Hi, here's the next one for our classroom robotics range. We need a two-wheeled fighter figure that pupils of eight and up bolt together themselves and then drive around the table. The right arm swings a sword; the left arm is just posed by hand and should stay put. It sells under our name and a contract maker builds it, 20,000 a year. The pieces also have to go back in the box and build other models with the sets schools already own, so that's M3 screws and holes on a 10 mm grid. Pupils have a screwdriver and a small spanner, and they don't solder.

It runs on four AA cells, 6 V, which need a tool to reach but can be changed without taking the figure apart. Our 38 kHz infrared remote has to steer it from any side, with a choice of channel because there'll be several in a room. I want 0.25 m/s on fresh cells, turning on the spot, and no falling over when a child slams it from full forward to full reverse. The sword should reach 100 mm ahead of its shoulder, go through half a turn in under a second, flick light paper targets and never hit the table. The gate on our course is 160 mm wide and 250 mm high, and the figure must get through with the sword upright. Keep it under 600 g. It should survive a 20 N shove backwards on the forehead and 20 N down on the left shoulder, and a stalled motor mustn't cook. It'll be tested to EN 71 and EN 62115.

The maker is a general toy and electronics contractor: plastics and rubber moulding, die casting, presswork, turning, wire and tube work, heading, board making and assembly, printing, plating and packing, with the usual suppliers of motors, fasteners and connectors.

The designer's answer:

**What the figure has to survive**

The hard cases are a full-power start, a full reversal, and two 20 N knocks. I estimate 490 g from the sum of the parts. The centre of mass should lie about 8 mm ahead of the axle and 78 mm above the table. A push of 20 N is four times the figure's weight, so it matters when the feet are held.

**Standing on two wheels**

Balancing under control would let the figure drop whenever it is switched off. A castor rolls easily, but it swings round at every reversal and kicks a narrow figure sideways. Fixed skids cost little drag: they carry 8/56 of 4.8 N, about 0.7 N. I use two, each a 35 mm standoff ending in an 8.5 mm collar. They touch the table 56 mm ahead of the axle and give the torso a forward lean of 6.8 degrees.

Front skids alone fail at the first start. Lifting the centre of mass over the axle takes 0.6 mm of rise, or 0.006 J/kg, and a jump to 0.34 m/s brings 0.058 J/kg. Moving the weight forward cannot keep the skids down: a start at 0.8 g would need it 62 mm ahead, beyond the skids. So a tail skid stands 51 mm behind the axle, 2.8 mm clear of the table so that it never lifts the wheels.

**Four gear pairs, not three or five**

A 52 mm tyre needs 92 rpm for 0.25 m/s. The size 130 motor gives about 11,700 rpm behind its fuse and driver. With 9 teeth on 28 in every pair, three pairs give about 390 rpm and five give 40. Four give 94 to 1 and 124 rpm, or 0.34 m/s unloaded.

Stall torque at the wheel is 1.6 mN m × 94 × 2/3 = 0.1 N m. The tyres slip first: even at a friction of 1, half of 4.8 N × 26 mm is 0.06 N m.

The gears alternate between the wheel's shaft and one steel pin, 9.25 mm apart, so the train fits a 40 × 20 mm case. The output gear is 2.5 mm wide where the others are 1.2, because its teeth carry 0.1 N m / 7 mm = 14 N. It is moulded with its shaft round a steel stud. An 8 mm bearing in the cover and the stud's 2 mm tail in the case carry the wheel.

**A torso cut from board laminate**

The torso, face bars, neck and strips are 2 mm FR4 with 3.2 mm holes. In 1.2 mm steel these plates would weigh 138 g instead of 54 g and use up nearly all the mass allowance. In 2 mm ABS the torso could yield. The forehead shove puts 20 N × 115 mm on the row between the wheel brackets and the servo brackets, where 49 mm of width remains between holes: 70 MPa if the battery case behind gives no help, against about 45 for ABS. Laminate has several times that strength. Extra holes on the centre lines let other models mount a part in the middle.

**A sword that stops short of the table**

A third gearmotor would need a position sensor and stops. A standard hobby servo has both. It turns 180 degrees at 300 degrees a second, so the stroke takes 0.6 s. The arm weighs about 23 g; even with all of that at the tip, 120 mm out, it needs 0.027 N m against the servo's rated 0.1.

The tip is 0.8 mm spring wire that ends in a closed loop, clamped between two strips. At the forward end of the stroke it is 19 mm above the table, and 9 mm if the disc is fitted half a spline tooth out. Another 40 mm of blade would bring it 25 mm lower and strike.

The left arm has no motor. A wave washer presses its hub, and a thin nut locks the pivot screw. The 9 g arm reaches under 60 mm, so it needs only 5 N mm of friction.

**A head that carries the boards**

Two laminate bars and two moulded cheeks make the face. The controller board closes the back and the receiver board lies on top, with its infrared lens looking up so that the body does not shade it. Two sockets there are meant to set the channel, but their jumpers and a link from them to the controller aren't in the model yet. Each eye sits in the corner of chin and cheek, 18.7 mm from the nearest post and so off the grid; a strip with a slot from 18 to 20 mm carries it.

**Cells, leads and stalled motors**

The cells are the heaviest item, so they sit low behind the gearmotors. Posts of 7 and 20 mm hold the case just clear of them.

All three motors stalled draw 0.42 + 0.42 + 0.75 = 1.59 A, and the 3.3 V rail 0.03. The fuse at the plus contact holds 1.6 A, and less when warm, so it may trip; its size has to be worked out. Each wheel motor has its own resettable fuse against its can, holding 0.2 A and tripping at 0.4. Rated current is 0.17 A; whether the fuse still holds that on a warm can must be calculated. The battery and receiver plugs have different pitches from the rest, so they fit no other port. No lead crosses a moving joint.

**How the pieces are made**

The board shop drills and routes the laminate, so each hole pattern needs no die. Steel brackets are stamped from 1.2 mm sheet with a bend radius equal to the sheet. The left shoulder's is wider than the rest and has a die of its own. One figure holds 29 standoffs, 580,000 a year, which suits cold heading, then drilling and tapping. The deep moulded cases have 0.6 degrees of draft; the eyes and hubs need slides for their grooves. Gears are acetal, gearmotor cases PA6, most other mouldings ABS. Tyres are pressed in natural rubber.

**Building it and opening it again**

Gearmotors, battery case and boards arrive built, with leads soldered. Pupils bolt skids, posts, servo and gearmotors to the torso, then add the battery case, tail, head, arms and wheels, and plug in. Two captive screws hold the battery lid. The tail's plate stands 21 mm behind the case's rim, enough for a 14.5 mm cell to come out and slide sideways.

**Against the brief**

- Grid and M3: met. Reaching every nut with a pupil's spanner: to be tested.
- Gate: met, 137 mm wide and 227 mm high with the sword upright.
- Mass: 490 g estimated, to be weighed.
- Speed: met on fresh cells by calculation, 0.34 m/s unloaded; the skids' drag takes only a few per cent.
- Turning on the spot: met, with the wheels driven opposite ways. At equal friction the skids ask 0.7 × 66 / 101 = 0.5 N of each tyre, which carries 2 N.
- Sword: reach met, 120 mm; half a turn met, 0.6 s; table met while the figure stands on its skids, with 19 mm of clearance, or 9 if the disc is half a spline tooth out. Clearance while the figure rocks, and flicking paper, are to be tested.
- Left arm staying put: to be tested.
- Falling over: a plain stop is safe, since 0.058 J/kg is below the 0.13 needed to go over the skids. A full reversal can bring 0.23 and tip it over, so the controller must stop the wheels and let the figure settle before it reverses them, a pause still missing from the model. Each half then brings 0.058; the length of the pause is to be tested.
- Forehead shove: to be tested. The neck plate sees 20 × 70 / 7.7 = 181 MPa against about 340 for FR4, before the stress peaks at its holes. The two M3 studs at its top would see 295 MPa if their clamped faces opened, so they need a stronger steel or a sum that shows the faces stay shut.
- Shoulder knock: to be tested. At 8 mm wide, like the other brackets, this one's leg would be twisted to 200 MPa or more at its inner hole, at or past the steel's shear yield, and might take a set. It is 12 mm wide, which leaves 8.8 mm of steel beside the hole instead of 4.8 and cuts 200 MPa to 200 × 4.8 / 8.8 = 109, for 1.4 g more. The arm post's stud has no margin on paper: it would see 20 × 22.1 / 1.36 = 325 MPa if its clamped face opened. That post must change to a stronger steel before release.
- Stalled motor: missed. A wheel motor's stall at 0.42 A barely trips a 0.4 A fuse, and weak cells may not trip it. The servo is the greater doubt, since no fuse trips at its 0.75 A. The controller must sense the current to driver and servo and switch off whichever stalls. The parts that this adds to the board and the limits for each motor have to be worked out, and the limits tested on fresh and weak cells.
- Cells behind a tool: met, by the lid's two screws.
- Remote from any side, and cell changes with the leads in place: to be tested.
- Choice of channel: open until the jumpers and their link are drawn.
- EN 71 and EN 62115: to be tested. The thin wire tip is the likeliest objection. It could hurt an eye, so the wire ends in a closed loop 6.8 mm across, where a small head would measure 1.3.

One more weak spot: the sword has no slipping clutch, so a child who forces it by hand loads the servo's gears directly. If tests show that they strip, the disc needs a clutch.

**Motors that can still run hot**

The cut-off for stalled motors asked for above is not yet in the model that follows. It holds up the release, since a hot motor could hurt a child.

design.py (build123d, millimetres) builds the pieces and their assembly, and ends with product, the parts list, where each made piece names the folder of its shop programs. Its other words: bodies: what moves as one, the first standing still; joins: how the copies of a body hold; joints: a tree, each at 0 in the pose drawn; flexible: thin and springy; couples: gears, screws, belts and cables; rolls: how it runs on the floor; cables: drawn only; order: each copy with the way it comes from, and how far; show: about six seconds of the product at work; along: threaded on before the wire is fixed; yearly: how many are made in a year; spec: the ratings, loads, sizes and flows of such a product; drives: what moves each axis; tools: tool points with their payload. Part 1 of 2:

FILE: design.py
"""Robo Kit swordsman: a two-wheeled figure bolted together from a teaching kit.

The figure's frame has x to the robot's left, y backward from the front of the main frame and z upward,
with the lowest row of holes at half a grid. STANCE leans that frame forward onto wheels and skids.
"""

from collections import defaultdict, namedtuple
from contextlib import contextmanager
from math import acos, asin, atan2, cos, degrees, hypot, pi, radians, sin, tan

from build123d import *


# The kit's grid and laminate frames
GRID = 10
HOLE = 3.2
MARGIN = 4
PLATE = 2
CORNER = 1
COLUMNS = (-35, -25, -15, -5, 0, 5, 15, 25, 35)
ROWS = (5, 15, 25, 35, 45, 55, 60, 65, 75, 85, 95, 105, 115)
EDGE_X = COLUMNS[-1]
MAIN_HOLES = [(x, z) for x in COLUMNS for z in ROWS]
MIDDLE_HOLES = [(x, y) for x in COLUMNS for y in (-GRID / 2, 0, GRID / 2)]
NECK_HOLES = [(a * GRID / 2, k * GRID) for a in (-1, 1) for k in range(4)]
STRIP_HOLES = {n: [(k * GRID, 0) for k in range(n)] for n in (3, 4, 8)}
SLOT_AT, SLOT_L = 19, 2
DIMPLE_D, DIMPLE_DEEP = 3.4, 0.5
DRAFT = 0.6
SLOPE = tan(radians(DRAFT))
SHUT_OFF = 3  # draft where the halves of a mould shut on each other
LEAD_IN = 0.3
ROOT_R, FIT = 0.5, 0.2  # root fillets, and the play between two mouldings

# Steel frames: holes are measured from the outer face of the other leg
SHEET = 1.2
BEND_R = SHEET
FOOT_HOLES = (6, 16)
ANGLE_HOLES = (6, 16)
MOTOR_FRAME_HOLES = (11.5, 21.5)
SHOULDER_FRAME_W = 12  # a knock on the arm twists its leg

# Fasteners: ISO 7045, ISO 4032, ISO 4035 and ISO 10511, M3, tightened to 0.4 N m, or to 0.15 N m where they clamp a moulding
M3, M3_PITCH, M3_CORE = 3, 0.5, 2.5
HEAD_D, HEAD_H = 5.6, 2.4
NUT_AF, NUT_H, THIN_NUT_H, LOCK_NUT_H = 5.5, 2.4, 1.5, 4
WASHER_D, WASHER_T, LARGE_WASHER_D, LARGE_WASHER_T = 7, 0.5, 9, 0.8
WAVE_GAP = 0.8  # the wave washer is drawn flat in the gap that it presses in
INSERT_D, INSERT_L, WAIST_D = 4, 4, 2.2
TAPPER_D, TAPPER_HEAD_D, TAPPER_HEAD_H = 2.2, 4.2, 1.8
PILOT, PILOT_TAPER, PASSAGE, BOSS_D = 1.8, 0.1, 2.4, 4.4
STANDOFF_AF, STUD = 4.6, 5
RELIEF_D, RELIEF_L = 2.4, 0.7
SHORT, ARM_POST, MEDIUM, LONG = 7, 15, 20, 35
THREAD_DEEP = {SHORT: 4.8, ARM_POST: 7, MEDIUM: 7, LONG: 7}
DRILL_PAST = 0.8
COLLAR_D, COLLAR_W, COLLAR_BORE = 8.5, 5, 3.2

# Head
NECK_Z = 105
CHIN_Z, BROW_Z = 135, 175
HEAD_Z = (CHIN_Z + BROW_Z) / 2
FACE_Y = -MEDIUM
CHEEK_RISE = 15
EYE_D, EYE_W, EYE_FLANGE = 30, 17, 1.6
EYE_DRUM, EYE_WALL = 18, 1.3
EYE_SEAT = EYE_FLANGE + FIT + 2 * PLATE
EYE_CUP_D, EYE_CUP_DEEP = 7, EYE_SEAT - EYE_FLANGE - NUT_H
EYE_SLOT_R, EYE_SLOT_W, EYE_SLOT_ARC = 6.8, 1.2, 60
EYEBROW_X, EYEBROW_TILT = 15, 43

# Shoulder discs; the socket fits the standard 25-tooth servo spline
DISC_D, DISC_T, DISC_RIM, DISC_RECESS = 40, 2, 2.5, 0.2
DISC_PAD_D, DISC_HUB_D, DISC_HUB_H = 7, 9, 3
DISC_HOLES = [(0, -GRID), (0, GRID)] + [(a * GRID, b * GRID / 2) for a in (-1, 1) for b in (-1, 1)]
SPLINE_TEETH, SPLINE_MAJOR, SPLINE_MINOR, SPLINE_PLAY = 25, 5.9, 5.4, 0.05
SPLINE_L, SPLINE_SOCKET = 4, 3.5

# Arms
SWORD_ANGLE = 31.5
GUARD_AT, BLADE_AT, TIP_AT = 20, 30, 80
WIRE_D, HOOK_LOOP_R, HOOK_BEND_R = 0.8, 2.3, 3
WIRE_END = 0.2
HOOK_SHORT, HOOK_LONG, HOOK_POINT, HOOK_TURN = 22, 27, 12.5, 300
LEFT_ARM_DROP, FINGER_SPREAD = 8, 21

# Case of standard servo outline, for the servo and the gearmotors; z = 0 is the seat of the ears
CASE_L, CASE_W, CASE_R, CASE_TOP = 40, 20, 2, 10
CASE_MID = 10
EAR_SPAN, EAR_T, EAR_R = 50, 2.4, 3
EAR_HOLES = [(CASE_MID + a * EAR_SPAN / 2, b * GRID / 2) for a in (-1, 1) for b in (-1, 1)]
SERVO_DEEP, SERVO_CAP, SERVO_GROMMET = 27, 5, -24
SERVO_EARS, SERVO_HOLE_SPAN, SERVO_HOLE = 55, 49.5, 4.2  # standard servo
SERVO_BOSS_D, SERVO_NECK_D, SERVO_STEP = 13, 10, 2
SERVO_NECK_TOP = CASE_TOP + 2 * SERVO_STEP
SERVO_TIP = SERVO_NECK_TOP + SPLINE_L
SHOULDER_Z = 100

# Gearmotor: four spur stages
MODULE, PINION_TEETH, WHEEL_TEETH = 0.5, 9, 28
PRESSURE_ANGLE, SHIFT, BACKLASH = 20, 0.4, 0.08
PINION_TIP_R, WHEEL_TIP_R, ROOT_LAND = 2.9, 7.3, 0.4
STAGE = WHEEL_TEETH / PINION_TEETH
CENTRES = MODULE * (PINION_TEETH + WHEEL_TEETH) / 2
GEAR_FACE, OUTPUT_FACE, GEAR_STEP, GEAR_PAD, GEAR_FLOAT, PINION_H = 1.2, 2.5, 1.8, 0.3, 0.2, 3
GATE_R, GATE_GROOVE_W, GATE_GROOVE_DEEP = WHEEL_TIP_R / 2, 2.4, 0.4
GEAR_Z = [GEAR_PAD + k * GEAR_STEP for k in range(4)]
PIN_D, PIN_L, PIN_Z, PIN_PLAY, PIN_GRIP, PIN_SLIP, PRESS = 2, 12, -1.1, 0.06, 0.02, 0.02, 0.06
THRUST_D, PIN_BOSS_D, PIN_BOSS_H, TAIL_FLOOR = 4.2, 4.6, 5.7, -4.3
CASE_WALL, COVER_WALL, DECK, BACK_T = 1.2, 1.3, 1.8, 1.4
PANEL_AT, PANEL_SIZE, PANEL_DEEP = 20.5, (15, 14), 0.2
GEAR_TOP = CASE_TOP - COVER_WALL - GEAR_FLOAT
LIP_W, LIP_H, LIP_PLAY = 0.9, 1, 0.1
CASE_SCREWS = [(CASE_MID + a * 17.5, b * 7.5) for a in (-1, 1) for b in (-1, 1)]
CASE_SCREW_L = 35
NOTCH_X, NOTCH_W, NOTCH_H = 1.2, 2.4, 3.4
MOTOR_D, MOTOR_FLATS, MOTOR_L = 20, 15, 25  # size 130
MOTOR_NOSE, MOTOR_TAIL, MOTOR_SHAFT, MOTOR_SHAFT_OUT = (6, 1.6), (10, 2), 2, 9.5
TAG_Y, TAG_REACH, TAG_Z, TAG_T = 3, 12, -23.3, 0.4
CASE_DEEP = DECK + MOTOR_L
BEARING_D, BEARING_BORE, BEARING_PLAY, BEARING_TOP = 11, 8, 0.14, 12.4
SHAFT_D, SHAFT_FLATS, FLATS_FROM, SHAFT_END = 6, 4.8, 12.7, 17
AXLE_FROM, AXLE_TAIL, AXLE_CONE, AXLE_GROOVE, AXLE_STUD_L = -4, 10.2, 1, (12, 13), 27.5
AXLE_STUD_IN = SHAFT_END - AXLE_FROM
COUPLING_D, COUPLING_FLANGE, COUPLING_AF = 11, 1.1, 8
COUPLING_HEX = SHAFT_END - FLATS_FROM - COUPLING_FLANGE
MOTOR_FOOT_X = 25
AXLE_Z = 20
AXLE_Y = PLATE + sum(MOTOR_FRAME_HOLES) / 2

# Wheel; z = 0 is its middle plane
TYRE_D, TYRE_W, TYRE_EDGE = 52, 9, 1.5
TYRE_NOTCHES, NOTCH_SIZE = 48, (1.8, 1.2, 0.7)
SEAM_W, SEAM_DEEP = 0.3, 0.15
RIM_D, RIM_WALL = 43, 2
GROOVE_W, GROOVE_DEEP, TYRE_STRETCH = 3, 0.8, 1
WEB_T, WEB_Z, WEB_RISE, WEB_FLAT_R = 1.6, -2.5, 3.2, 7
HUB_BOSS_D, HUB_BOSS_H, SPOKES, SPOKE_TURN, RIB_T = 13, 3, 5, 15, 1.2
WINDOW_IN, WINDOW_OUT, WINDOW_HALF, WINDOW_R = 8, 18, 8, 2
SPOKE_HOLE_R, SPOKE_HOLE_D = 10, 2

# Battery case for four AA cells (IEC LR6, 14.5 x 50.5 at most); z = 0 is the outside of its floor
CELL_D, CELL_L, CELL_PITCH = 14.3, 50.3, 14.5
BOX_W, BOX_L, BOX_WALL, BOX_FLOOR, BOX_DEEP, BOX_R = 61.4, 63.6, 1.5, 1.4, 14.8, 2
BOX_H = BOX_FLOOR + BOX_DEEP
BOX_INNER_R, BOX_ROOT_R = BOX_WALL / 2, BOX_FLOOR / 2
BOX_Z, BOX_Y = 40, PLATE + SHORT + MEDIUM
VENT_AT, VENT_W, VENT_H = 18, 5, 6  # open to the floor's edge
VENT_IN = BOX_WALL + BOX_ROOT_R + FIT
LUG_SPAN = 70
LID_T, LID_SCREW_L, LID_SCREWS = 1.4, 10, [(25, LUG_SPAN / 2), (-17, -LUG_SPAN / 2)]
LID_BOSS_D, LID_TUBE = 2 * INSERT_D, LID_SCREW_L - INSERT_L - LID_T
CONTACT_T, CONTACT_H, CONTACT_GAP, BACKING, TROUGH, LEDGE = 0.4, 12.6, 1.6, 1, 3.2, 0.8
PARTITION_H = LEDGE + CONTACT_H - CONTACT_T - LIP_PLAY
PIP_H, TAG_W, SPRING_PRESS = 0.8, 2.4, 0.4
FINGER_L, FINGER_END, FINGER_SLIT, BARB_L, BARB_OUT = 9, 1, 0.3, 1.5, 0.5
CATCH_W, CATCH_H = 3.4, BOX_FLOOR + LEDGE + FINGER_END + BARB_L + FIT
TROUGH_Y = BOX_L / 2 - BOX_WALL - TROUGH / 2
CONTACT_Y = {1: TROUGH_Y - TROUGH / 2 - RIB_T, -1: BOX_WALL + BACKING - BOX_L / 2}
BRIDGE_X = {1: (0,), -1: (-CELL_PITCH, CELL_PITCH)}
CELL_X = [(k - 1.5) * CELL_PITCH for k in range(4)]
CELL_AXIS = BOX_FLOOR + CELL_PITCH / 2
SPRING_H = CONTACT_Y[1] - CONTACT_Y[-1] - 2 * CONTACT_T - PIP_H - CELL_L + SPRING_PRESS
STAY_X, STAY_H, FOOT_LIP_H, LEDGE_W = (-13, 5), 7, 3, 4
EXIT_X, PEG_D, PEG_L = -5, 5, 6

# Radial resettable fuses, one in the battery case and one on each motor
FUSE_T, FUSE_LEG, FUSE_PITCH, FUSE_STAGGER = 3, 0.5, 5.1, 0.9
PACK_FUSE_D, PACK_FUSE_X, PACK_FUSE_Z, PACK_FUSE_RISE, PACK_FUSE_REACH = 10.2, 14, 7, 6.2, (6, 3)
MOTOR_FUSE_D, MOTOR_FUSE_LEGS = 7.4, (9, 5.5)

# Boards, each about its own middle
BOARD_T, BOARD_CORNER = 1.6, 2
PIN_PITCH, SOCKET_PIN, LEG_HOLE = 2.54, 0.64, 0.9
SOCKET_BASE, SOCKET_H, SOCKET_HALF, SOCKET_WALL, PIN_TIP, PLUG_H = 3.2, 11.7, 2.9, 1, 10.7, 12.7
VH_PIN, VH_BODY, VH_OFFSET, VH_LOCK, VH_LATCH = 1.14, (7.9, 6.8), -1.4, (5.5, 1.7), (3.6, 2)
PH_PIN, PH_BODY, PH_OFFSET, PH_WALL = 0.5, (7.9, 4.5, 6), -0.55, 0.5

# Motors, servo and driver have Molex KK 254; the cells have JST VH and the 3.3 V receiver JST PH, whose pitches fit no other port
Connector = namedtuple("Connector", "ways pitch hole seat tip top")
CONNECTORS = {f"{ways}-way": Connector(ways, PIN_PITCH, 1.2, SOCKET_BASE, PIN_TIP, SOCKET_BASE + PLUG_H) for ways in (2, 3, 6)}
CONNECTORS |= {"VH": Connector(2, 3.96, 1.7, 3.2, 10.9, 16.5), "PH": Connector(3, 2, 0.75, 1.2, 5, 8)}
CONTROLLER_SIZE, RECEIVER_SIZE = (78, 58), (78, 48)
DRIVER_SIZE, DRIVER_HOLES = (38, 28), [(-5, -11), (5, -11)]
CONTROLLER_SOCKETS = {"servo": ("3-way", -26, -17), "battery": ("VH", -17, -17), "driver": ("6-way", -4, -17), "receiver": ("PH", -10.5, -5)}
DRIVER_SOCKETS = {"controller": ("6-way", 0, 9.5), "left motor": ("2-way", -14, -8.5), "right motor": ("2-way", 14, -8.5)}
RECEIVER_SOCKET = ("PH", 21, 1)
LAMP_AT, EYE_SENSOR_AT = (-26, -14), (-3, -14)
CHANNEL_SOCKETS, CHANNEL_H = [(24, -9), (26.5, 11)], 5
LEAD_D, LEAD_PITCH, LEAD_BEND, LEAD_RISE = 1.2, 1.3, 6, 6
SUPPLY_D, SUPPLY_PITCH = 1.6, 1.7
TIE_W, TIE_T, TIE_HEAD = 2.5, 1, 4.4
PEG_AT = (EXIT_X, TROUGH_Y - (SUPPLY_PITCH + PEG_D) / 2)

# The figure rests on its tyres and on the two collars
SKID_BACK, SKID_DOWN = AXLE_Y + LONG + COLLAR_D / 2, AXLE_Z - ROWS[0]
LEAN = degrees(asin((TYRE_D - COLLAR_D) / 2 / hypot(SKID_BACK, SKID_DOWN)) - atan2(SKID_DOWN, SKID_BACK))
STANCE = Pos(0, 0, TYRE_D / 2) * Rot(LEAN, 0, 0) * Pos(0, -AXLE_Y, -AXLE_Z)

ON_BASE = (Align.CENTER, Align.CENTER, Align.MIN)


def polar(radius, angle):
    return radius * cos(angle), radius * sin(angle)


def half_section(points):
    """A closed outline of (radius, z) points, to be revolved about z."""
    with BuildSketch(Plane.XZ) as sketch:
        with BuildLine():
            Polyline(*points, close=True)
        make_face()
    return sketch.sketch


def border_holes(size):
    """Holes at half a grid all round a board."""
    a, b = (round((side - 2 * MARGIN) / GRID) for side in size)
    return [(i * GRID / 2, j * GRID / 2) for i in range(-a, a + 1) for j in range(-b, b + 1) if abs(i) == a or abs(j) == b]


def pin_row(ways, x=0, y=0, pitch=PIN_PITCH):
    return [(x + (k - (ways - 1) / 2) * pitch, y) for k in range(ways)]


def socket_pins(kind, x=0, y=0):
    return pin_row(CONNECTORS[kind].ways, x, y, CONNECTORS[kind].pitch)


def pin_block(x=0, y=0):
    return [pin for row in (-1, 1) for pin in pin_row(3, x, y + row * PIN_PITCH / 2)]


def frame_outline(holes):
    """Middle and size of a frame that reaches one margin past its holes."""
    xs, ys = zip(*holes)
    return ((min(xs) + max(xs)) / 2, (min(ys) + max(ys)) / 2), (max(xs) - min(xs) + 2 * MARGIN, max(ys) - min(ys) + 2 * MARGIN)


# ---------------------------------------------------------------- frames


def laminate_frame(holes):
    middle, size = frame_outline(holes)
    with BuildPart() as frame:
        with BuildSketch():
            with Locations(middle):
                RectangleRounded(*size, CORNER)
            with Locations(*holes):
                Circle(HOLE / 2, mode=Mode.SUBTRACT)
        extrude(amount=PLATE)
    return frame.part


def make_main_frame():
    return laminate_frame(MAIN_HOLES)


def make_middle_frame():
    return laminate_frame(MIDDLE_HOLES)


def make_neck_frame():
    return laminate_frame(NECK_HOLES)


def make_strip_3():
    return laminate_frame(STRIP_HOLES[3])


def make_strip_4():
    return laminate_frame(STRIP_HOLES[4])


def make_strip_8():
    return laminate_frame(STRIP_HOLES[8])


def make_slotted_strip():
    """A strip of three holes whose last hole is a short slot"""
    strip = laminate_frame(STRIP_HOLES[3])
    with BuildPart() as slotted:
        add(strip)
        with BuildSketch():
            with Locations((SLOT_AT, 0)):
                SlotCenterToCenter(SLOT_L, HOLE)
        extrude(amount=PLATE, mode=Mode.SUBTRACT)
    return slotted.part


def make_block_frame():
    with BuildPart() as frame:
        with BuildSketch():
            RectangleRounded(3 * GRID + 2 * MARGIN, GRID + 2 * MARGIN, CORNER)
            with GridLocations(GRID, GRID, 4, 2):
                Circle(HOLE / 2, mode=Mode.SUBTRACT)
        extrude(amount=PLATE)
        with Locations((0, 0, PLATE)):
            Hole(DIMPLE_D / 2, DIMPLE_DEEP)
    return frame.part


def steel_frame(leg_holes, width=2 * MARGIN):
    """The foot lies on z = 0 and runs toward -x; the leg rises with its outer face at x = 0."""
    foot, leg = FOOT_HOLES[-1] + MARGIN, leg_holes[-1] + MARGIN
    with BuildPart() as frame:
        with BuildSketch(Plane.XZ) as section:
            with BuildLine():
                Polyline((0, 0), (0, leg), (-SHEET, leg), (-SHEET, SHEET), (-foot, SHEET), (-foot, 0), close=True)
            make_face()
            fillet(section.vertices().sort_by_distance((-SHEET, SHEET, 0))[0], BEND_R)
            fillet(section.vertices().sort_by_distance((0, 0, 0))[0], BEND_R + SHEET)
        extrude(amount=width / 2, both=True)
        fillet(frame.edges().filter_by(Axis.Z).group_by(Axis.X)[0] + frame.edges().filter_by(Axis.X).group_by(Axis.Z)[-1], CORNER)
        with Locations(*[(-x, 0, SHEET) for x in FOOT_HOLES]):
            Hole(HOLE / 2, SHEET)
        with Locations(*[Plane.YZ.shift_origin((0, 0, z)) for z in leg_holes]):
            Hole(HOLE / 2, SHEET)
    return frame.part


def make_angle_frame():
    return steel_frame(ANGLE_HOLES)


def make_shoulder_frame():
    return steel_frame(ANGLE_HOLES, SHOULDER_FRAME_W)


def make_motor_frame():
    return steel_frame(MOTOR_FRAME_HOLES)


def standoff(length):
    """Tapped end on z = 0, M3 stud on top."""
    thread, drilled = THREAD_DEEP[length], THREAD_DEEP[length] + DRILL_PAST
    bore = half_section([(0, 0), (M3 / 2, 0), (M3 / 2, thread), (M3_CORE / 2, thread), (M3_CORE / 2, drilled), (0, drilled + 0.3 * M3_CORE)])
    with BuildPart() as post:
        with BuildSketch():
            RegularPolygon(STANDOFF_AF / 2, 6, major_radius=False)
        extrude(amount=length)
        Cylinder(RELIEF_D / 2, length + STUD, align=ON_BASE)
        with Locations((0, 0, length + RELIEF_L)):
            Cylinder(M3 / 2, STUD - RELIEF_L, align=ON_BASE)
        chamfer(post.edges().group_by(Axis.Z)[-1], LEAD_IN)
        revolve(bore, Axis.Z, mode=Mode.SUBTRACT)
    return post.part


def make_standoff_7():
    return standoff(SHORT)


def make_standoff_15():
    return standoff(ARM_POST)


def make_standoff_20():
    return standoff(MEDIUM)


def make_standoff_35():
    return standoff(LONG)


def make_collar():
    """The kit's shaft collar; its M3 cross hole takes the stud of a skid."""
    with BuildPart() as collar:
        Cylinder(COLLAR_D / 2, COLLAR_W)
        Hole(COLLAR_BORE / 2)
        chamfer(collar.edges().filter_by(GeomType.CIRCLE), LEAD_IN)
        with BuildSketch(Plane.YZ):
            Circle(M3 / 2)
        extrude(amount=COLLAR_D, mode=Mode.SUBTRACT)
    return collar.part


# ---------------------------------------------------------------- eyes and arms


def make_eye_spool():
    """Front face on z = 0; hollow from the back, with a hexagon for its nut at the bottom of the cup."""
    rim, drum, cup = EYE_D / 2, EYE_DRUM / 2, EYE_CUP_D / 2
    taper, bore = (rim - drum) * SLOPE, drum - EYE_WALL
    section = half_section([
        (cup + EYE_CUP_DEEP * SLOPE, 0), (rim - LEAD_IN, 0), (rim, LEAD_IN), (rim, EYE_FLANGE - taper), (drum, EYE_FLANGE),
        (drum, EYE_W - EYE_FLANGE), (rim, EYE_W - EYE_FLANGE + taper), (rim, EYE_W),
        (bore, EYE_W), (bore - EYE_W * SLOPE, EYE_FLANGE), (cup + EYE_WALL, EYE_FLANGE), (cup + EYE_WALL - LEAD_IN, EYE_SEAT),
        (HOLE / 2, EYE_SEAT), (HOLE / 2, EYE_CUP_DEEP), (cup, EYE_CUP_DEEP)])
    with BuildPart() as spool:
        revolve(section, Axis.Z)
        rings = spool.edges().filter_by(GeomType.CIRCLE)
        fillet([rings.sort_by_distance(corner)[0] for corner in ((drum, 0, EYE_W - EYE_FLANGE), (cup + EYE_WALL, 0, EYE_FLANGE))], ROOT_R)
        with BuildSketch(Plane.XY.offset(EYE_CUP_DEEP)):
            RegularPolygon((NUT_AF + FIT) / 2, 6, major_radius=False)
        extrude(amount=NUT_H, taper=DRAFT, mode=Mode.SUBTRACT)
        with BuildSketch():
            with PolarLocations(0, 4):
                SlotArc(Edge.make_circle(EYE_SLOT_R, start_angle=-EYE_SLOT_ARC / 2, end_angle=EYE_SLOT_ARC / 2), EYE_SLOT_W)
        extrude(amount=EYE_FLANGE, mode=Mode.SUBTRACT)
    return spool.part


def spline_section(play=0.0):
    pitch, inner, outer = 2 * pi / SPLINE_TEETH, (SPLINE_MINOR + play) / 2, (SPLINE_MAJOR + play) / 2
    tooth = ((inner, -0.33), (outer, -0.17), (outer, 0.17), (inner, 0.33))
    with BuildSketch() as sketch:
        Polygon(*[polar(radius, (k + part) * pitch) for k in range(SPLINE_TEETH) for radius, part in tooth], align=None)
    return sketch.sketch


def make_shoulder_disc():
    """Inner face on z = 0, hub below it; six holes on the grid."""
    socket = spline_section(SPLINE_PLAY)
    with BuildPart() as disc:
        Cylinder(DISC_D / 2, DISC_T, align=ON_BASE)
        with BuildSketch(Plane.XY, Plane.XY.offset(DISC_T - DISC_RECESS)):
            Circle(DISC_D / 2 - DISC_RIM)
            Circle(DISC_HUB_D / 2, mode=Mode.SUBTRACT)
            with Locations(*DISC_HOLES):
                Circle(DISC_PAD_D / 2, mode=Mode.SUBTRACT)
        extrude(amount=DISC_RECESS, dir=(0, 0, 1), mode=Mode.SUBTRACT)
        with Locations((0, 0, -DISC_HUB_H)):
            Cone(DISC_HUB_D / 2 - LEAD_IN / 2, DISC_HUB_D / 2, DISC_HUB_H, align=ON_BASE)
        fillet(disc.edges().filter_by(GeomType.CIRCLE).sort_by_distance((DISC_HUB_D / 2, 0, DISC_RECESS))[0], DISC_RECESS / 2)
        extrude(Pos(0, 0, -DISC_HUB_H) * socket, amount=SPLINE_SOCKET, dir=(0, 0, 1), mode=Mode.SUBTRACT)
        with Locations((0, 0, -DISC_HUB_H)):
            Cone(SPLINE_MAJOR / 2 + LEAD_IN, SPLINE_MINOR / 2 - LEAD_IN, 3 * LEAD_IN, align=ON_BASE, mode=Mode.SUBTRACT)
        Hole(HOLE / 2)
        with Locations(*DISC_HOLES):
            Hole(HOLE / 2)
    return disc.part


def make_wire_hook():
    """A hairpin round the lower screw of the sword's tip; its long leg is bent forward and ends in a closed loop, whose cut end lies close to the wire."""
    with BuildPart() as hook:
        with BuildLine() as path:
            short = Line((HOOK_SHORT, HOOK_LOOP_R), (0, HOOK_LOOP_R))
            loop = ThreePointArc(short @ 1, (-HOOK_LOOP_R, 0), (0, -HOOK_LOOP_R))
            long = Line(loop @ 1, (HOOK_LONG, -HOOK_LOOP_R))
            bend = JernArc(long @ 1, long % 1, HOOK_BEND_R, 90)
            point = Line(bend @ 1, bend @ 1 + (0, HOOK_POINT))
            middle = point @ 1 + (-HOOK_BEND_R, 0)
            ring = ThreePointArc(point @ 1, middle + (-HOOK_BEND_R, 0), middle + polar(HOOK_BEND_R, radians(HOOK_TURN)))
            end = Line(ring @ 1, ring @ 1 + ring % 1 * WIRE_D)
        with BuildSketch(Plane(short @ 0, z_dir=short % 0)):
            Circle(WIRE_D / 2)
        sweep(path=path.line)
        chamfer(hook.faces().sort_by_distance(short @ 0)[0].edges() + hook.faces().sort_by_distance(end @ 1)[0].edges(), WIRE_END)
    return hook.part


# ---------------------------------------------------------------- gearmotor, inside


def gear_section(teeth, shift, tip):
    """Involute teeth, the first on +x; below the base circle they widen to the root."""
    alpha, pitch = radians(PRESSURE_ANGLE), MODULE * teeth / 2
    base, root = pitch * cos(alpha), pitch - MODULE * (1.25 - shift)
    thickness = MODULE * (pi / 2 + 2 * shift * tan(alpha)) - BACKLASH / 2

    def half_angle(radius):
        roll = acos(min(base / radius, 1))
        return thickness / (2 * pitch) + tan(alpha) - alpha - tan(roll) + roll

    flank, foot = (base, (base + tip) / 2, tip), pi / teeth - ROOT_LAND / (2 * root)
    with BuildSketch() as sketch:
        with BuildLine():
            for k in range(teeth):
                middle, following = 2 * pi * k / teeth, 2 * pi * (k + 1) / teeth
                rising, falling = ([polar(r, middle + side * half_angle(r)) for r in flank] for side in (-1, 1))
                ThreePointArc(*rising)
                Line(rising[-1], falling[-1])
                ThreePointArc(*falling)
                Polyline(falling[0], polar(root, middle + foot), polar(root, following - foot), polar(base, following - half_angle(base)))
        make_face()
    return sketch.sketch


def pinion_section():
    return gear_section(PINION_TEETH, SHIFT, PINION_TIP_R)


def wheel_section():
    return gear_section(WHEEL_TEETH, -SHIFT, WHEEL_TIP_R)


def make_motor_pinion():
    teeth = pinion_section()
    with BuildPart() as pinion:
        extrude(teeth, amount=PINION_H, dir=(0, 0, 1))
        Hole((MOTOR_SHAFT - PRESS) / 2)
        chamfer(pinion.edges().filter_by(GeomType.CIRCLE).sort_by(SortBy.RADIUS)[:2].sort_by(Axis.Z)[0], LEAD_IN / 2)
    return pinion.part


def stepped_gear(height):
    wheel, pinion = wheel_section(), pinion_section()
    with BuildPart() as gear:
        extrude(wheel, amount=GEAR_FACE, dir=(0, 0, 1))
        extrude(pinion, amount=height, dir=(0, 0, 1))
        Hole((PIN_D + PIN_PLAY) / 2)
        Cone(PIN_D / 2 + LEAD_IN, PIN_D / 2, LEAD_IN, align=ON_BASE, mode=Mode.SUBTRACT)
    return gear.part


def make_stepped_gear():
    return stepped_gear(2 * GEAR_STEP - GEAR_FLOAT)


def make_last_gear():
    """Its long pinion meshes with the whole face of the output gear."""
    return stepped_gear(GEAR_TOP - GEAR_Z[2])


def shaft_section(play=0.0):
    with BuildSketch() as sketch:
        Circle((SHAFT_D + play) / 2)
        Rectangle(2 * SHAFT_D, SHAFT_FLATS + play, mode=Mode.INTERSECT)
    return sketch.sketch


def make_wheel_stud():
    """The wheel's steel axle, on z = 0: a tail that runs in the deck, a grooved and knurled shank inside the moulded shaft, and M3 beyond; the knurl is drawn plain"""
    tail, shank, (low, high) = PIN_D / 2, M3 / 2, AXLE_GROOVE
    section = half_section([
        (0, 0), (tail - LEAD_IN / 2, 0), (tail, LEAD_IN), (tail, AXLE_TAIL), (shank, AXLE_TAIL + AXLE_CONE),
        (shank, low), (RELIEF_D / 2, low), (RELIEF_D / 2, high), (shank, high), (shank, AXLE_STUD_L), (0, AXLE_STUD_L)])
    with BuildPart() as stud:
        revolve(section, Axis.Z)
        chamfer(stud.edges().group_by(Axis.Z)[-1], LEAD_IN)
    return stud.part


def make_output_gear():
    """Gear and wheel shaft in one, moulded round the stud; the journal runs in the cover, and its shoulder seats the coupling."""
    wheel, flats, stud, z = wheel_section(), shaft_section(), make_wheel_stud(), GEAR_Z[3]
    with BuildPart() as gear:
        extrude(wheel, amount=OUTPUT_FACE, dir=(0, 0, 1))
        Cylinder(BEARING_BORE / 2 + 1, GEAR_TOP - z, align=ON_BASE)
        Cylinder((BEARING_BORE - BEARING_PLAY) / 2, FLATS_FROM - z, align=ON_BASE)
        extrude(flats, amount=SHAFT_END - z, dir=(0, 0, 1))
        chamfer(gear.edges().group_by(Axis.Z)[-1], LEAD_IN)
        with Locations((0, 0, AXLE_FROM - z)):
            add(stud, mode=Mode.SUBTRACT)
    return gear.part


def case_section(inset=0.0, z=0.0):
    with BuildSketch(Plane.XY.offset(z)) as sketch:
        with Locations((CASE_MID, 0)):
            RectangleRounded(CASE_L - 2 * inset, CASE_W - 2 * inset, CASE_R - inset)
    return sketch.sketch


def ear_section(length=EAR_SPAN + 2 * MARGIN, span=EAR_SPAN, hole=HOLE, corner=EAR_R):
    with BuildSketch() as sketch:
        with Locations((CASE_MID, 0)):
            RectangleRounded(length, GRID + 2 * MARGIN, corner)
            with GridLocations(span, GRID, 2, 2):
                Circle(hole / 2, mode=Mode.SUBTRACT)
    return sketch.sketch


def make_motor_case():
    """Open at the back for the motor; its deck carries the gear pin and the axle's rear bearing, and locates the cover."""
    outside, room, lip = case_section(), case_section(CASE_WALL, -DECK), COVER_WALL + LIP_PLAY + LIP_W / 2
    with BuildPart() as case:
        extrude(outside, amount=-CASE_DEEP, taper=-DRAFT)
        extrude(room, amount=-MOTOR_L, taper=-DRAFT, mode=Mode.SUBTRACT)
        fillet(case.edges().filter_by_position(Axis.Z, -DECK - 0.01, -DECK + 0.01), ROOT_R)
        with BuildSketch(Plane.XY.offset(-DECK)):  # ribs on the motor's flats
            with Locations((2 * CENTRES, 0)), GridLocations(8, MOTOR_FLATS + FIT + 2, 2, 2):
                Rectangle(CASE_WALL, 2)
        extrude(amount=-MOTOR_L / 2, taper=DRAFT)
        with BuildSketch(Plane.XY.offset(-DECK)):
            Circle(PIN_BOSS_D / 2)
        extrude(amount=DECK - PIN_BOSS_H, taper=DRAFT)
        with BuildSketch():  # half a collar, clear of the first gear, on which the second one rests
            Circle(PIN_BOSS_D / 2)
            Rectangle(PIN_BOSS_D, PIN_BOSS_D, align=(Align.MAX, Align.CENTER), mode=Mode.INTERSECT)
        extrude(amount=GEAR_Z[1])
        with Locations((CENTRES, 0)):
            Cylinder(THRUST_D / 2, GEAR_Z[0], align=ON_BASE)
        with BuildSketch():  # a groove in which the stubs of the first gear's gates run clear
            with Locations((CENTRES, 0)):
                Circle(GATE_R + GATE_GROOVE_W / 2)
                Circle(GATE_R - GATE_GROOVE_W / 2, mode=Mode.SUBTRACT)
        extrude(amount=-GATE_GROOVE_DEEP, mode=Mode.SUBTRACT)
        fillet(case.edges(Select.LAST).group_by(Axis.Z)[0], LEAD_IN)
        with BuildSketch():
            with Locations((CASE_MID, 0)):
                with GridLocations(1, CASE_W - 2 * lip, 1, 2):
                    Rectangle(CASE_L - 12, LIP_W)
                with GridLocations(CASE_L - 2 * lip, 1, 2, 1):
                    Rectangle(LIP_W, CASE_W - 12)
        extrude(amount=LIP_H)
        with Locations((0, 0, GEAR_Z[1])):
            CounterSinkHole((PIN_D + PIN_PLAY) / 2, PIN_D / 2 + LEAD_IN, GEAR_Z[1] - TAIL_FLOOR)
        with Locations((CENTRES, 0, GEAR_Z[0])):
            CounterSinkHole((PIN_D - PIN_GRIP) / 2, PIN_D / 2 + LEAD_IN / 2, GEAR_Z[0] - PIN_Z)
        with Locations((2 * CENTRES, 0)):
            Hole((MOTOR_NOSE[0] + PIN_PLAY) / 2, DECK)
        with Locations(*CASE_SCREWS):
            Hole(PASSAGE / 2, DECK + 2 * ROOT_R)
        with BuildSketch(Plane.XZ):  # a way for the leads on either side
            with Locations((NOTCH_X, -CASE_DEEP)):
                Trapezoid(NOTCH_W, NOTCH_H, 85, align=(Align.CENTER, Align.MIN))
        extrude(amount=CASE_W, both=True, mode=Mode.SUBTRACT)
    return case.part


def make_gear_cover():
    """Carries the ears, the front bearing of the wheel shaft and the far end of the gear pin; its top has a sunk panel."""
    outside, room, ears, roof = case_section(), case_section(COVER_WALL), ear_section(), CASE_TOP - COVER_WALL
    with BuildPart() as cover:
        extrude(outside, amount=CASE_TOP, taper=DRAFT)
        fillet(cover.edges().group_by(Axis.Z)[-1], 1.2)
        extrude(ears, amount=EAR_T)
        extrude(room, amount=roof, taper=DRAFT, mode=Mode.SUBTRACT)
        fillet(cover.edges(Select.LAST).group_by(Axis.Z)[-1], ROOT_R)
        with BuildSketch():
            with Locations(*CASE_SCREWS):
                RectangleRounded(BOSS_D, BOSS_D, 1.5)
        extrude(amount=roof, taper=-DRAFT)
        with BuildSketch(Plane.XY.offset(CASE_TOP)):
            with Locations((PANEL_AT, 0)):
                RectangleRounded(*PANEL_SIZE, CORNER)
        extrude(amount=-PANEL_DEEP, mode=Mode.SUBTRACT)
        with BuildSketch(Plane.XY.offset(CASE_TOP)):
            Circle(BEARING_D / 2)
        extrude(amount=BEARING_TOP - CASE_TOP)
        with Locations((CENTRES, 0, CASE_TOP)):
            Cylinder(PIN_BOSS_D / 2, DECK, align=ON_BASE)
        Hole(BEARING_BORE / 2)
        with Locations((0, 0, roof)):
            Cone(BEARING_BORE / 2 + LEAD_IN, BEARING_BORE / 2, LEAD_IN, align=ON_BASE, mode=Mode.SUBTRACT)
        with Locations(Plane((CENTRES, 0, roof), z_dir=(0, 0, -1))):
            CounterSinkHole((PIN_D + PIN_SLIP) / 2, PIN_D / 2 + LEAD_IN, PIN_Z + PIN_L + LIP_PLAY - roof)
        with Locations(*CASE_SCREWS):
            Cone((PILOT + PILOT_TAPER) / 2, (PILOT - PILOT_TAPER) / 2, roof, align=ON_BASE, mode=Mode.SUBTRACT)
    return cover.part


def make_back_cover():
    """Inner face on z = 0; it centres the motor's tail and holds the motor against the deck."""
    flare = CASE_DEEP * SLOPE
    outside, lip = case_section(-flare), CASE_WALL - MOTOR_L * SLOPE + LIP_PLAY + LIP_W / 2
    with BuildPart() as cover:
        extrude(outside, amount=-BACK_T)
        chamfer(cover.edges().group_by(Axis.Z)[0], LEAD_IN)
        with BuildSketch():
            with Locations((CASE_MID + 4, 0)), GridLocations(1, CASE_W - 2 * lip, 1, 2):
                Rectangle(CASE_L / 2, LIP_W)
            with Locations((CASE_MID - CASE_L / 2 + lip, 0)):
                Rectangle(LIP_W, CASE_W / 2)
        extrude(amount=LIP_H)
        with Locations((2 * CENTRES, 0)):
            CounterSinkHole((MOTOR_TAIL[0] + FIT) / 2, MOTOR_TAIL[0] / 2 + LEAD_IN, BACK_T)
        with Locations(*CASE_SCREWS):
            Hole(PASSAGE / 2, BACK_T)
    return cover.part


# ---------------------------------------------------------------- wheel


def make_wheel_coupling():
    """Sits on the shaft's flats against its shoulder, and drives the hub by its hexagon; its end and the shaft's together seat the hub's web."""
    bore = shaft_section(FIT)
    with BuildPart() as coupling:
        Cone(COUPLING_D / 2, COUPLING_D / 2 - LEAD_IN / 2, COUPLING_FLANGE, align=ON_BASE)
        with BuildSketch(Plane.XY.offset(COUPLING_FLANGE)):
            RegularPolygon(COUPLING_AF / 2, 6, major_radius=False)
        extrude(amount=COUPLING_HEX, taper=DRAFT)
        chamfer(coupling.edges().group_by(Axis.Z)[-1], LEAD_IN)
        extrude(bore, amount=COUPLING_FLANGE + COUPLING_HEX, dir=(0, 0, 1), mode=Mode.SUBTRACT)
    return coupling.part


def make_wheel_hub():
    """A dished web with five windows, ribbed on the inner side; the rim's groove locks the tyre."""
    rim, inner, half = RIM_D / 2, RIM_D / 2 - RIM_WALL, TYRE_W / 2
    floor, flank, boss, top = rim - GROOVE_DEEP, GROOVE_W / 2, HUB_BOSS_D / 2, WEB_Z + WEB_T
    section = half_section([
        (HOLE / 2, top), (WEB_FLAT_R, top), (inner, top + WEB_RISE), (inner + LEAD_IN, half), (rim, half),
        (rim, flank + LEAD_IN), (floor, flank), (floor, -flank), (rim, -flank - LEAD_IN),
        (rim, -half), (inner + LEAD_IN, -half), (inner, WEB_Z + WEB_RISE), (WEB_FLAT_R, WEB_Z), (boss, WEB_Z),
        (boss - LEAD_IN, WEB_Z - HUB_BOSS_H), (HOLE / 2, WEB_Z - HUB_BOSS_H)])
    rib_room = half_section([(boss - 1, WEB_Z - HUB_BOSS_H + 0.5), (inner + 0.6, -half + 1.5), (inner + 0.6, WEB_Z + WEB_RISE + 0.5), (WEB_FLAT_R, WEB_Z + 0.5), (boss - 1, WEB_Z + 0.5)])
    with BuildPart() as hub:
        with BuildSketch(Plane.XY.offset(WEB_Z - HUB_BOSS_H)):
            with PolarLocations(rim / 2 + 2, SPOKES, 180 / SPOKES):
                Rectangle(rim - 4, RIB_T)
        extrude(amount=TYRE_W, taper=-DRAFT)
        revolve(rib_room, Axis.Z, mode=Mode.INTERSECT)
        revolve(section, Axis.Z)
        with BuildSketch(mode=Mode.PRIVATE) as window:
            Polygon((WINDOW_IN, 0), (WINDOW_OUT, -WINDOW_HALF), (WINDOW_OUT, WINDOW_HALF), align=None)
            fillet(window.vertices(), WINDOW_R)
        with BuildSketch():
            with PolarLocations(0, SPOKES):
                add(window.sketch)
        extrude(amount=half, both=True, mode=Mode.SUBTRACT)
        with PolarLocations(SPOKE_HOLE_R, SPOKES, 180 / SPOKES), Locations((0, 0, top + 0.2)):
            Cylinder(SPOKE_HOLE_D / 2, half, align=ON_BASE, mode=Mode.SUBTRACT)
        with BuildSketch(Plane.XY.offset(WEB_Z)):
            RegularPolygon((COUPLING_AF + FIT) / 2, 6, major_radius=False, rotation=-SPOKE_TURN)
        extrude(amount=-HUB_BOSS_H, mode=Mode.SUBTRACT)
    return hub.part


def make_tyre():
    """Smooth tread with a seam round its middle, notched on the outer shoulder; a bead inside lies in the rim's groove."""
    tread, seat, half = TYRE_D / 2, (RIM_D - TYRE_STRETCH) / 2, TYRE_W / 2
    bead, flank = seat - GROOVE_DEEP + 0.1, GROOVE_W / 2
    section = half_section([(seat, -half), (tread, -half), (tread, half), (seat, half), (seat, flank + LEAD_IN - 0.1), (bead, flank - 0.1), (bead, 0.1 - flank), (seat, 0.1 - flank - LEAD_IN)])
    seam = half_section([(tread - SEAM_DEEP, 0), (tread, -SEAM_W / 2), (tread, SEAM_W / 2)])
    long, wide, deep = NOTCH_SIZE
    with BuildPart() as tyre:
        revolve(section, Axis.Z)
        fillet(tyre.edges().filter_by(GeomType.CIRCLE).group_by(SortBy.RADIUS)[-1], TYRE_EDGE)
        revolve(seam, Axis.Z, mode=Mode.SUBTRACT)
        with BuildSketch(Plane.XY.offset(half)):
            with PolarLocations(tread, TYRE_NOTCHES, 180 / TYRE_NOTCHES):
                Rectangle(2 * long, wide)
        extrude(amount=-deep, mode=Mode.SUBTRACT)
    return tyre.part


# ---------------------------------------------------------------- battery case


def box_section(inset=0.0, z=0.0):
    with BuildSketch(Plane.XY.offset(z)) as sketch:
        RectangleRounded(BOX_W - 2 * inset, BOX_L - 2 * inset, max(BOX_R - inset, BOX_INNER_R))
    return sketch.sketch


def lid_ears(d):
    """One outline round each lid screw, run into the end wall."""
    with BuildSketch() as sketch:
        for x, y in LID_SCREWS:
            with Locations((x, y)):
                Circle(d / 2)
                Rectangle(d, LID_BOSS_D / 2, rotation=180 * (y < 0), align=(Align.CENTER, Align.MAX))
    return sketch.sketch


def box_windows():
    """The room of the windows under whose tops the contacts' barbs catch, and of the vents in the sides; all open through the floor."""
    with BuildPart() as windows:
        with BuildSketch():
            for end, xs in ((1, (CELL_X[0], *BRIDGE_X[1], CELL_X[-1])), (-1, BRIDGE_X[-1])):
                with Locations(*[(x, CONTACT_Y[end] + end * RIB_T / 2) for x in xs]):
                    Rectangle(CATCH_W, RIB_T + 3 * FIT)
        extrude(amount=CATCH_H, taper=SHUT_OFF)
        with BuildSketch():
            with Locations((0, VENT_AT)), GridLocations(BOX_W, 1, 2, 1):
                Rectangle(2 * VENT_IN, VENT_W)
        extrude(amount=VENT_H, taper=SHUT_OFF)
    return windows.part


def make_battery_case():
    """Two lugs on the grid. The contacts snap in behind lips; a partition at the top makes a trough for fuse and wires, which leave beside a peg."""
    outside, room, ears, inner = box_section(), box_section(BOX_WALL, BOX_FLOOR), lid_ears(LID_BOSS_D), BOX_W / 2 - BOX_WALL
    lip, boss_h, waist, windows = CONTACT_T + 0.05 + RIB_T / 2, BOX_H - LID_TUBE, INSERT_D / 2 - INSERT_L * SLOPE, box_windows()
    reaches = {1: RIB_T / 2, -1: BACKING + BOX_WALL / 2}
    with BuildPart() as case:
        extrude(outside, amount=BOX_H, taper=DRAFT)
        extrude(ears, amount=boss_h, taper=DRAFT)
        with BuildSketch():
            RectangleRounded(GRID + 2 * MARGIN, LUG_SPAN + 2 * MARGIN, EAR_R)
            with GridLocations(GRID, LUG_SPAN, 2, 2):
                Circle(HOLE / 2, mode=Mode.SUBTRACT)
        extrude(amount=PLATE)
        roots = [(0, end * BOX_L / 2, PLATE) for end in (-1, 1)]
        roots += [(x + side * LID_BOSS_D / 2, y * BOX_L / LUG_SPAN, boss_h / 2) for x, y in LID_SCREWS for side in (-1, 1)]
        fillet([case.edges().sort_by_distance(root)[0] for root in roots], BOX_ROOT_R)  # lugs and screw bosses
        extrude(room, amount=BOX_DEEP, taper=-DRAFT, mode=Mode.SUBTRACT)
        with BuildSketch(Plane.XY.offset(BOX_FLOOR)):  # partition
            with Locations((0, CONTACT_Y[1] + RIB_T / 2)):
                Rectangle(BOX_W - BOX_WALL, RIB_T)
        extrude(amount=PARTITION_H, taper=DRAFT)
        fillet([case.edges().sort_by_distance((side * inner, CONTACT_Y[1] + RIB_T, CELL_AXIS))[0] for side in (-1, 1)], BOX_INNER_R)
        bay, trough = (case.faces().sort_by_distance((0, y, BOX_FLOOR))[0] for y in (0, TROUGH_Y))
        fillet(bay.edges() + trough.edges(), BOX_ROOT_R)
        with BuildSketch(Plane.XY.offset(BOX_FLOOR)):  # backing ribs, and the stems between the contacts
            with Locations(*[(x, CONTACT_Y[-1]) for x in (*CELL_X, *BRIDGE_X[-1])]):
                Rectangle(RIB_T, BACKING + BOX_WALL / 2, align=(Align.CENTER, Align.MAX))
            for end, reach in reaches.items():
                with Locations(*[(x, CONTACT_Y[end] + end * (reach - lip) / 2) for x in (*BRIDGE_X[-end], -2 * CELL_PITCH, 2 * CELL_PITCH)]):
                    Rectangle(RIB_T, reach + lip)
        extrude(amount=PARTITION_H, taper=DRAFT)
        with BuildSketch(Plane.XY.offset(BOX_FLOOR)):  # lips before the contacts' feet
            for end in (-1, 1):
                with Locations(*[(x, CONTACT_Y[end] - end * lip) for x in BRIDGE_X[-end]]):
                    Rectangle(4.4, RIB_T)
                with Locations((0, CONTACT_Y[end] - end * lip)), GridLocations(2 * inner - 2, 1, 2, 1):
                    Rectangle(3, RIB_T)
        extrude(amount=FOOT_LIP_H, taper=DRAFT)
        with BuildSketch(Plane.XY.offset(BOX_FLOOR)):  # ledges behind the lips, on which the contacts stand clear of the fillets
            for end, reach in reaches.items():
                with Locations(*[(x, CONTACT_Y[end] + end * (reach - lip) / 2) for x in BRIDGE_X[-end]]):
                    Rectangle(LEDGE_W, reach + lip)
                with Locations((0, CONTACT_Y[end] + end * (reach - lip) / 2)), GridLocations(2 * inner - 2, 1, 2, 1):
                    Rectangle(LEDGE_W / 2, reach + lip)
        extrude(amount=LEDGE)
        with BuildSketch(Plane.XY.offset(BOX_FLOOR)):  # stays across the trough
            with Locations(*[(x, TROUGH_Y) for x in STAY_X]):
                Rectangle(RIB_T, TROUGH + RIB_T)
        extrude(amount=STAY_H, taper=DRAFT)
        with BuildSketch():
            with Locations(PEG_AT):
                Circle(PEG_D / 2)
                Circle(PASSAGE / 2, mode=Mode.SUBTRACT)
        extrude(amount=-PEG_L, taper=DRAFT)
        with BuildSketch():
            with Locations((EXIT_X, TROUGH_Y)):
                SlotCenterToCenter(SUPPLY_PITCH, SUPPLY_PITCH)
        extrude(amount=BOX_FLOOR, mode=Mode.SUBTRACT)
        add(windows, mode=Mode.SUBTRACT)
        with Locations(*LID_SCREWS):
            Cone(waist + PILOT_TAPER, waist, boss_h - INSERT_L, align=ON_BASE, mode=Mode.SUBTRACT)
        with Locations(*[(x, y, boss_h - INSERT_L) for x, y in LID_SCREWS]):
            Cone(waist, INSERT_D / 2, INSERT_L, align=ON_BASE, mode=Mode.SUBTRACT)
    return case.part


def make_battery_lid():
    """Inner face on z = 0; two ribs locate it. Each screw is driven through its narrow hole once and stays there by its waist, with room in the tube to draw back"""
    outside, ears, inner = box_section(BOX_H * SLOPE), lid_ears(LID_BOSS_D - 2 * FIT), BOX_W / 2 - BOX_WALL
    with BuildPart() as lid:
        extrude(outside, amount=LID_T)
        extrude(ears, amount=LID_T)
        chamfer(lid.edges().group_by(Axis.Z)[-1], LEAD_IN)
        with BuildSketch():
            with GridLocations(1, BOX_L - 2 * BOX_WALL - LID_T, 1, 2):
                RectangleRounded(2 * inner, LID_T + 0.1, LID_T / 2)
        extrude(amount=LEDGE + CONTACT_H + LIP_PLAY - BOX_DEEP)
        with BuildSketch():
            with Locations(*LID_SCREWS):
                Circle(HEAD_D / 2 + FIT)
                Circle(HOLE / 2, mode=Mode.SUBTRACT)
        extrude(amount=-LID_TUBE, taper=DRAFT)
        with Locations(*LID_SCREWS):
            Hole(M3_CORE / 2)
    return lid.part


# ---------------------------------------------------------------- boards


def bare_board(size, holes, sockets, legs=()):
    with BuildPart() as board:
        with BuildSketch():
            RectangleRounded(*size, BOARD_CORNER)
            with Locations(*holes):
                Circle(HOLE / 2, mode=Mode.SUBTRACT)
            for kind, x, y in sockets:
                with Locations(*socket_pins(kind, x, y)):
                    Circle(CONNECTORS[kind].hole / 2, mode=Mode.SUBTRACT)
            if legs:
                with Locations(*legs):
                    Circle(LEG_HOLE / 2, mode=Mode.SUBTRACT)
        extrude(amount=BOARD_T)
    return board.part


def make_controller_board():
    return bare_board(CONTROLLER_SIZE, border_holes(CONTROLLER_SIZE), CONTROLLER_SOCKETS.values())


def make_receiver_board():
    legs = pin_row(2, *LAMP_AT) + pin_row(3, *EYE_SENSOR_AT) + [pin for at in CHANNEL_SOCKETS for pin in pin_block(*at)]
    return bare_board(RECEIVER_SIZE, border_holes(RECEIVER_SIZE), [RECEIVER_SOCKET], legs)


def make_driver_board():
    return bare_board(DRIVER_SIZE, DRIVER_HOLES, DRIVER_SOCKETS.values())


# ---------------------------------------------------------------- bought parts


def pan_screw(d, length, head_d, head_h, point):
    with BuildPart() as screw:
        with BuildSketch(Plane.XZ):
            with BuildLine():
                Polyline((0, head_h), (0, -length), (d / 2 - point[0], -length), (d / 2, point[1] - length), (d / 2, 0), (head_d / 2, 0), (head_d / 2, 0.4 * head_h))
                ThreePointArc((head_d / 2, 0.4 * head_h), (0.4 * head_d, 0.78 * head_h), (0.2 * head_d, head_h))
                Line((0.2 * head_d, head_h), (0, head_h))
            make_face()
        revolve(axis=Axis.Z)
        with BuildSketch(Plane.XZ, Plane.YZ):
            Polygon((-0.3 * head_d, head_h), (-0.08 * head_d, 0.3 * head_h), (0.08 * head_d, 0.3 * head_h), (0.3 * head_d, head_h), align=None)
        extrude(amount=0.06 * head_d, both=True, mode=Mode.SUBTRACT)
    return screw.part


def make_screw(length):
    return pan_screw(M3, length, HEAD_D, HEAD_H, (0.35, 0.35))


def make_tapping_screw(length):
    return pan_screw(TAPPER_D, length, TAPPER_HEAD_D, TAPPER_HEAD_H, (0.9, 1.8))


def make_lid_screw():
    """Captive: threaded only at its end."""
    plain = make_screw(LID_SCREW_L)
    with BuildPart() as screw:
        add(plain)
        with BuildSketch():
            Circle(M3)
            Circle(WAIST_D / 2, mode=Mode.SUBTRACT)
        extrude(amount=INSERT_L - LID_SCREW_L, mode=Mode.SUBTRACT)
    return screw.part


def make_insert():
    with BuildPart() as insert:
        with BuildSketch():
            Circle(INSERT_D / 2)
            Circle(M3 / 2, mode=Mode.SUBTRACT)
        extrude(amount=-INSERT_L)
    return insert.part


def make_washer(d=WASHER_D, thickness=WASHER_T):
    with BuildPart() as washer:
        Cylinder(d / 2, thickness, align=ON_BASE)
        Hole(HOLE / 2)
    return washer.part


def make_nut(height=NUT_H):
    edge = 0.35
    blank = half_section([(M3 / 2, 0), (NUT_AF / 2, 0), (NUT_AF / 2 + 0.6, edge), (NUT_AF / 2 + 0.6, height - edge), (NUT_AF / 2, height), (M3 / 2, height)])
    with BuildPart() as nut:
        with BuildSketch():
            RegularPolygon(NUT_AF / 2, 6, major_radius=False)
        extrude(amount=height)
        revolve(blank, Axis.Z, mode=Mode.INTERSECT)
    return nut.part

def make_lock_nut():
    nut = make_nut()
    with BuildPart() as lock:
        add(nut)
        with Locations((0, 0, NUT_H)):
            Cone(2.6, 2.2, LOCK_NUT_H - NUT_H, align=ON_BASE)
        Hole(M3 / 2)
    return lock.part


def make_gear_pin():
    with BuildPart() as pin:
        Cylinder(PIN_D / 2, PIN_L, align=ON_BASE)
        chamfer(pin.edges().filter_by(GeomType.CIRCLE), 0.15)
    return pin.part


def make_cable_tie():
    """Drawn tight round the battery case's peg and the two wires over it, with its tail cut off."""
    peg = PEG_D / 2 - PEG_L / 2 * SLOPE
    with BuildPart() as tie:
        with BuildSketch(mode=Mode.PRIVATE) as bundle:
            Circle(peg)
            Trapezoid(2 * peg, PEG_D / 2 + SUPPLY_PITCH, 80, align=(Align.CENTER, Align.MIN))
        with BuildSketch():
            offset(bundle.sketch, TIE_T, mode=Mode.ADD)
            add(bundle.sketch, mode=Mode.SUBTRACT)
        extrude(amount=TIE_W / 2, both=True)
        with Locations((0, -peg - TIE_HEAD / 2 - FIT, 0)):
            Box(TIE_HEAD, TIE_HEAD, TIE_HEAD)
    return tie.part


def resettable_fuse(d, lengths, reaches=(0, 0)):
    """A coated disc about z; its two legs run along y, one near each face, and may be bent outward at their ends."""
    with BuildPart() as fuse:
        Cylinder(d / 2, FUSE_T)
        fillet(fuse.edges().filter_by(GeomType.CIRCLE), FUSE_T / 3)
        for side, length, reach in zip((1, -1), lengths, reaches):
            with Locations((side * FUSE_PITCH / 2, length / 2, side * FUSE_STAGGER)):
                Box(FUSE_LEG, length, FUSE_LEG)
            with Locations((side * (FUSE_PITCH + reach) / 2, length - FUSE_LEG / 2, side * FUSE_STAGGER)):
                Box(reach + FUSE_LEG, FUSE_LEG, FUSE_LEG)
    return fuse.part


def make_pack_fuse():
    return resettable_fuse(PACK_FUSE_D, (PACK_FUSE_RISE, PACK_FUSE_RISE), PACK_FUSE_REACH)


def make_motor_fuse():
    return resettable_fuse(MOTOR_FUSE_D, MOTOR_FUSE_LEGS)


def make_motor():
    """Size 130, front face on z = 0, with two solder tags on its end cap."""
    with BuildPart() as motor:
        with BuildSketch():
            Circle(MOTOR_D / 2)
            Rectangle(MOTOR_D, MOTOR_FLATS, mode=Mode.INTERSECT)
        extrude(amount=-MOTOR_L)
        chamfer(motor.edges().group_by(Axis.Z)[-1], 0.5)
        Cylinder(MOTOR_NOSE[0] / 2, MOTOR_NOSE[1], align=ON_BASE)
        with Locations((0, 0, -MOTOR_L - MOTOR_TAIL[1])):
            Cylinder(MOTOR_TAIL[0] / 2, MOTOR_TAIL[1], align=ON_BASE)
        with Locations((2 - TAG_REACH, -TAG_Y, TAG_Z), (2 - TAG_REACH, TAG_Y, TAG_Z)):
            Box(4, 1.6, TAG_T)
        with Locations((0, 0, MOTOR_NOSE[1])):
            Hole(MOTOR_SHAFT / 2 + 0.03, MOTOR_L + MOTOR_NOSE[1])
    return motor.part


def make_motor_shaft():
    with BuildPart() as shaft:
        with Locations((0, 0, 0.05 - MOTOR_L)):
            Cylinder(MOTOR_SHAFT / 2, MOTOR_L + MOTOR_SHAFT_OUT - 0.05, align=ON_BASE)
        chamfer(shaft.edges().group_by(Axis.Z)[-1], 0.2)
    return shaft.part


def make_servo():
    """Standard servo: gear cover with ears and a stepped boss, middle case, bottom cap with four screws, and the lead's grommet."""
    bottom, ears = case_section(z=-SERVO_DEEP), ear_section(SERVO_EARS, SERVO_HOLE_SPAN, SERVO_HOLE, CORNER)
    with BuildPart() as servo:
        extrude(bottom, amount=SERVO_DEEP + CASE_TOP)
        fillet(servo.edges().group_by(Axis.Z)[0] + servo.edges().group_by(Axis.Z)[-1], 0.8)
        with BuildSketch(Plane.XY.offset(-2), Plane.XY.offset(SERVO_CAP - SERVO_DEEP)):
            with Locations((CASE_MID, 0)):
                Rectangle(CASE_L + 1, CASE_W + 1)
                RectangleRounded(CASE_L - 0.5, CASE_W - 0.5, CASE_R, mode=Mode.SUBTRACT)
        extrude(amount=0.3, mode=Mode.SUBTRACT)
        extrude(ears, amount=EAR_T)
        with Locations((0, 0, CASE_TOP)):
            Cylinder(SERVO_BOSS_D / 2, SERVO_STEP, align=ON_BASE)
            Cylinder(SERVO_NECK_D / 2, 2 * SERVO_STEP, align=ON_BASE)
        chamfer(servo.edges().group_by(Axis.Z)[-1], LEAD_IN)
        with Locations((CASE_MID - CASE_L / 2, 0, SERVO_GROMMET)):
            Box(4, 6, 3)
        with Locations(*[(x, y, -SERVO_DEEP) for x, y in CASE_SCREWS]):
            Cylinder(1.6, 1, align=ON_BASE, mode=Mode.SUBTRACT)
        with Locations((0, 0, SERVO_NECK_TOP)):
            Hole(SPLINE_MAJOR / 2 + 0.03, CASE_TOP)
    return servo.part


def make_servo_output():
    spline = spline_section()
    with BuildPart() as shaft:
        with Locations((0, 0, SERVO_NECK_TOP - CASE_TOP + 0.05)):
            Cylinder(SPLINE_MAJOR / 2, CASE_TOP - 0.05, align=ON_BASE)
        extrude(Pos(0, 0, SERVO_NECK_TOP) * spline, amount=SPLINE_L, dir=(0, 0, 1))
        with Locations((0, 0, SERVO_TIP)):
            Hole(M3 / 2, 7)
    return shaft.part


def make_cell():
    with BuildPart() as cell:
        Cylinder(CELL_D / 2, CELL_L - 1.2, align=ON_BASE)
        chamfer(cell.edges().filter_by(GeomType.CIRCLE), 0.4)
        Cylinder(2.55, CELL_L, align=ON_BASE)
    return cell.part


# The springs are wire coils, 8 long when free and 3.1 to 4.4 behind a cell; they are drawn as pressed cones
def contact_plate(pip=None, spring=None):
    """Back on z = 0; a pip for a cell's plus, a conical spring for its minus.
    A double plate has a barbed finger between its poles; a single one has a barbed solder tag that clips over the partition."""
    poles, end = [x for x in (pip, spring) if x is not None], FINGER_END - CONTACT_H / 2
    coil = half_section([(3, 0), (3.5, 0), (2.3, CONTACT_T + SPRING_H), (1.8, CONTACT_T + SPRING_H)])
    face, out = (0, -BARB_OUT) if len(poles) == 2 else (-RIB_T, BARB_OUT)
    with BuildPart() as plate:
        with BuildSketch():
            RectangleRounded(len(poles) * CELL_PITCH - CONTACT_GAP, CONTACT_H, 0.5)
            if len(poles) == 2:
                with Locations((0, end + (FINGER_L - FINGER_SLIT) / 2)):
                    Rectangle(TAG_W + 2 * FINGER_SLIT, FINGER_L + FINGER_SLIT, mode=Mode.SUBTRACT)
                with Locations((0, end + FINGER_L / 2)):
                    Rectangle(TAG_W, FINGER_L)
        extrude(amount=CONTACT_T)
        with BuildSketch(Plane.YZ):
            Polygon((end, face), (end + BARB_L, face), (end + BARB_L, face + out), align=None)
        extrude(amount=TAG_W / 2, both=True)
        if len(poles) == 1:
            with Locations((0, CONTACT_H / 2, -RIB_T)):
                Box(TAG_W, CONTACT_T, RIB_T, align=(Align.CENTER, Align.MAX, Align.MIN))
                Box(TAG_W, CONTACT_H - FINGER_END, CONTACT_T, align=(Align.CENTER, Align.MAX, Align.MAX))
        if pip is not None:
            with Locations((pip, 0, CONTACT_T)):
                Cone(2.5, 1.5, PIP_H, align=ON_BASE)
        if spring is not None:
            revolve(Pos(spring, 0) * coil, Axis((spring, 0, 0), (0, 0, 1)))
    return plate.part
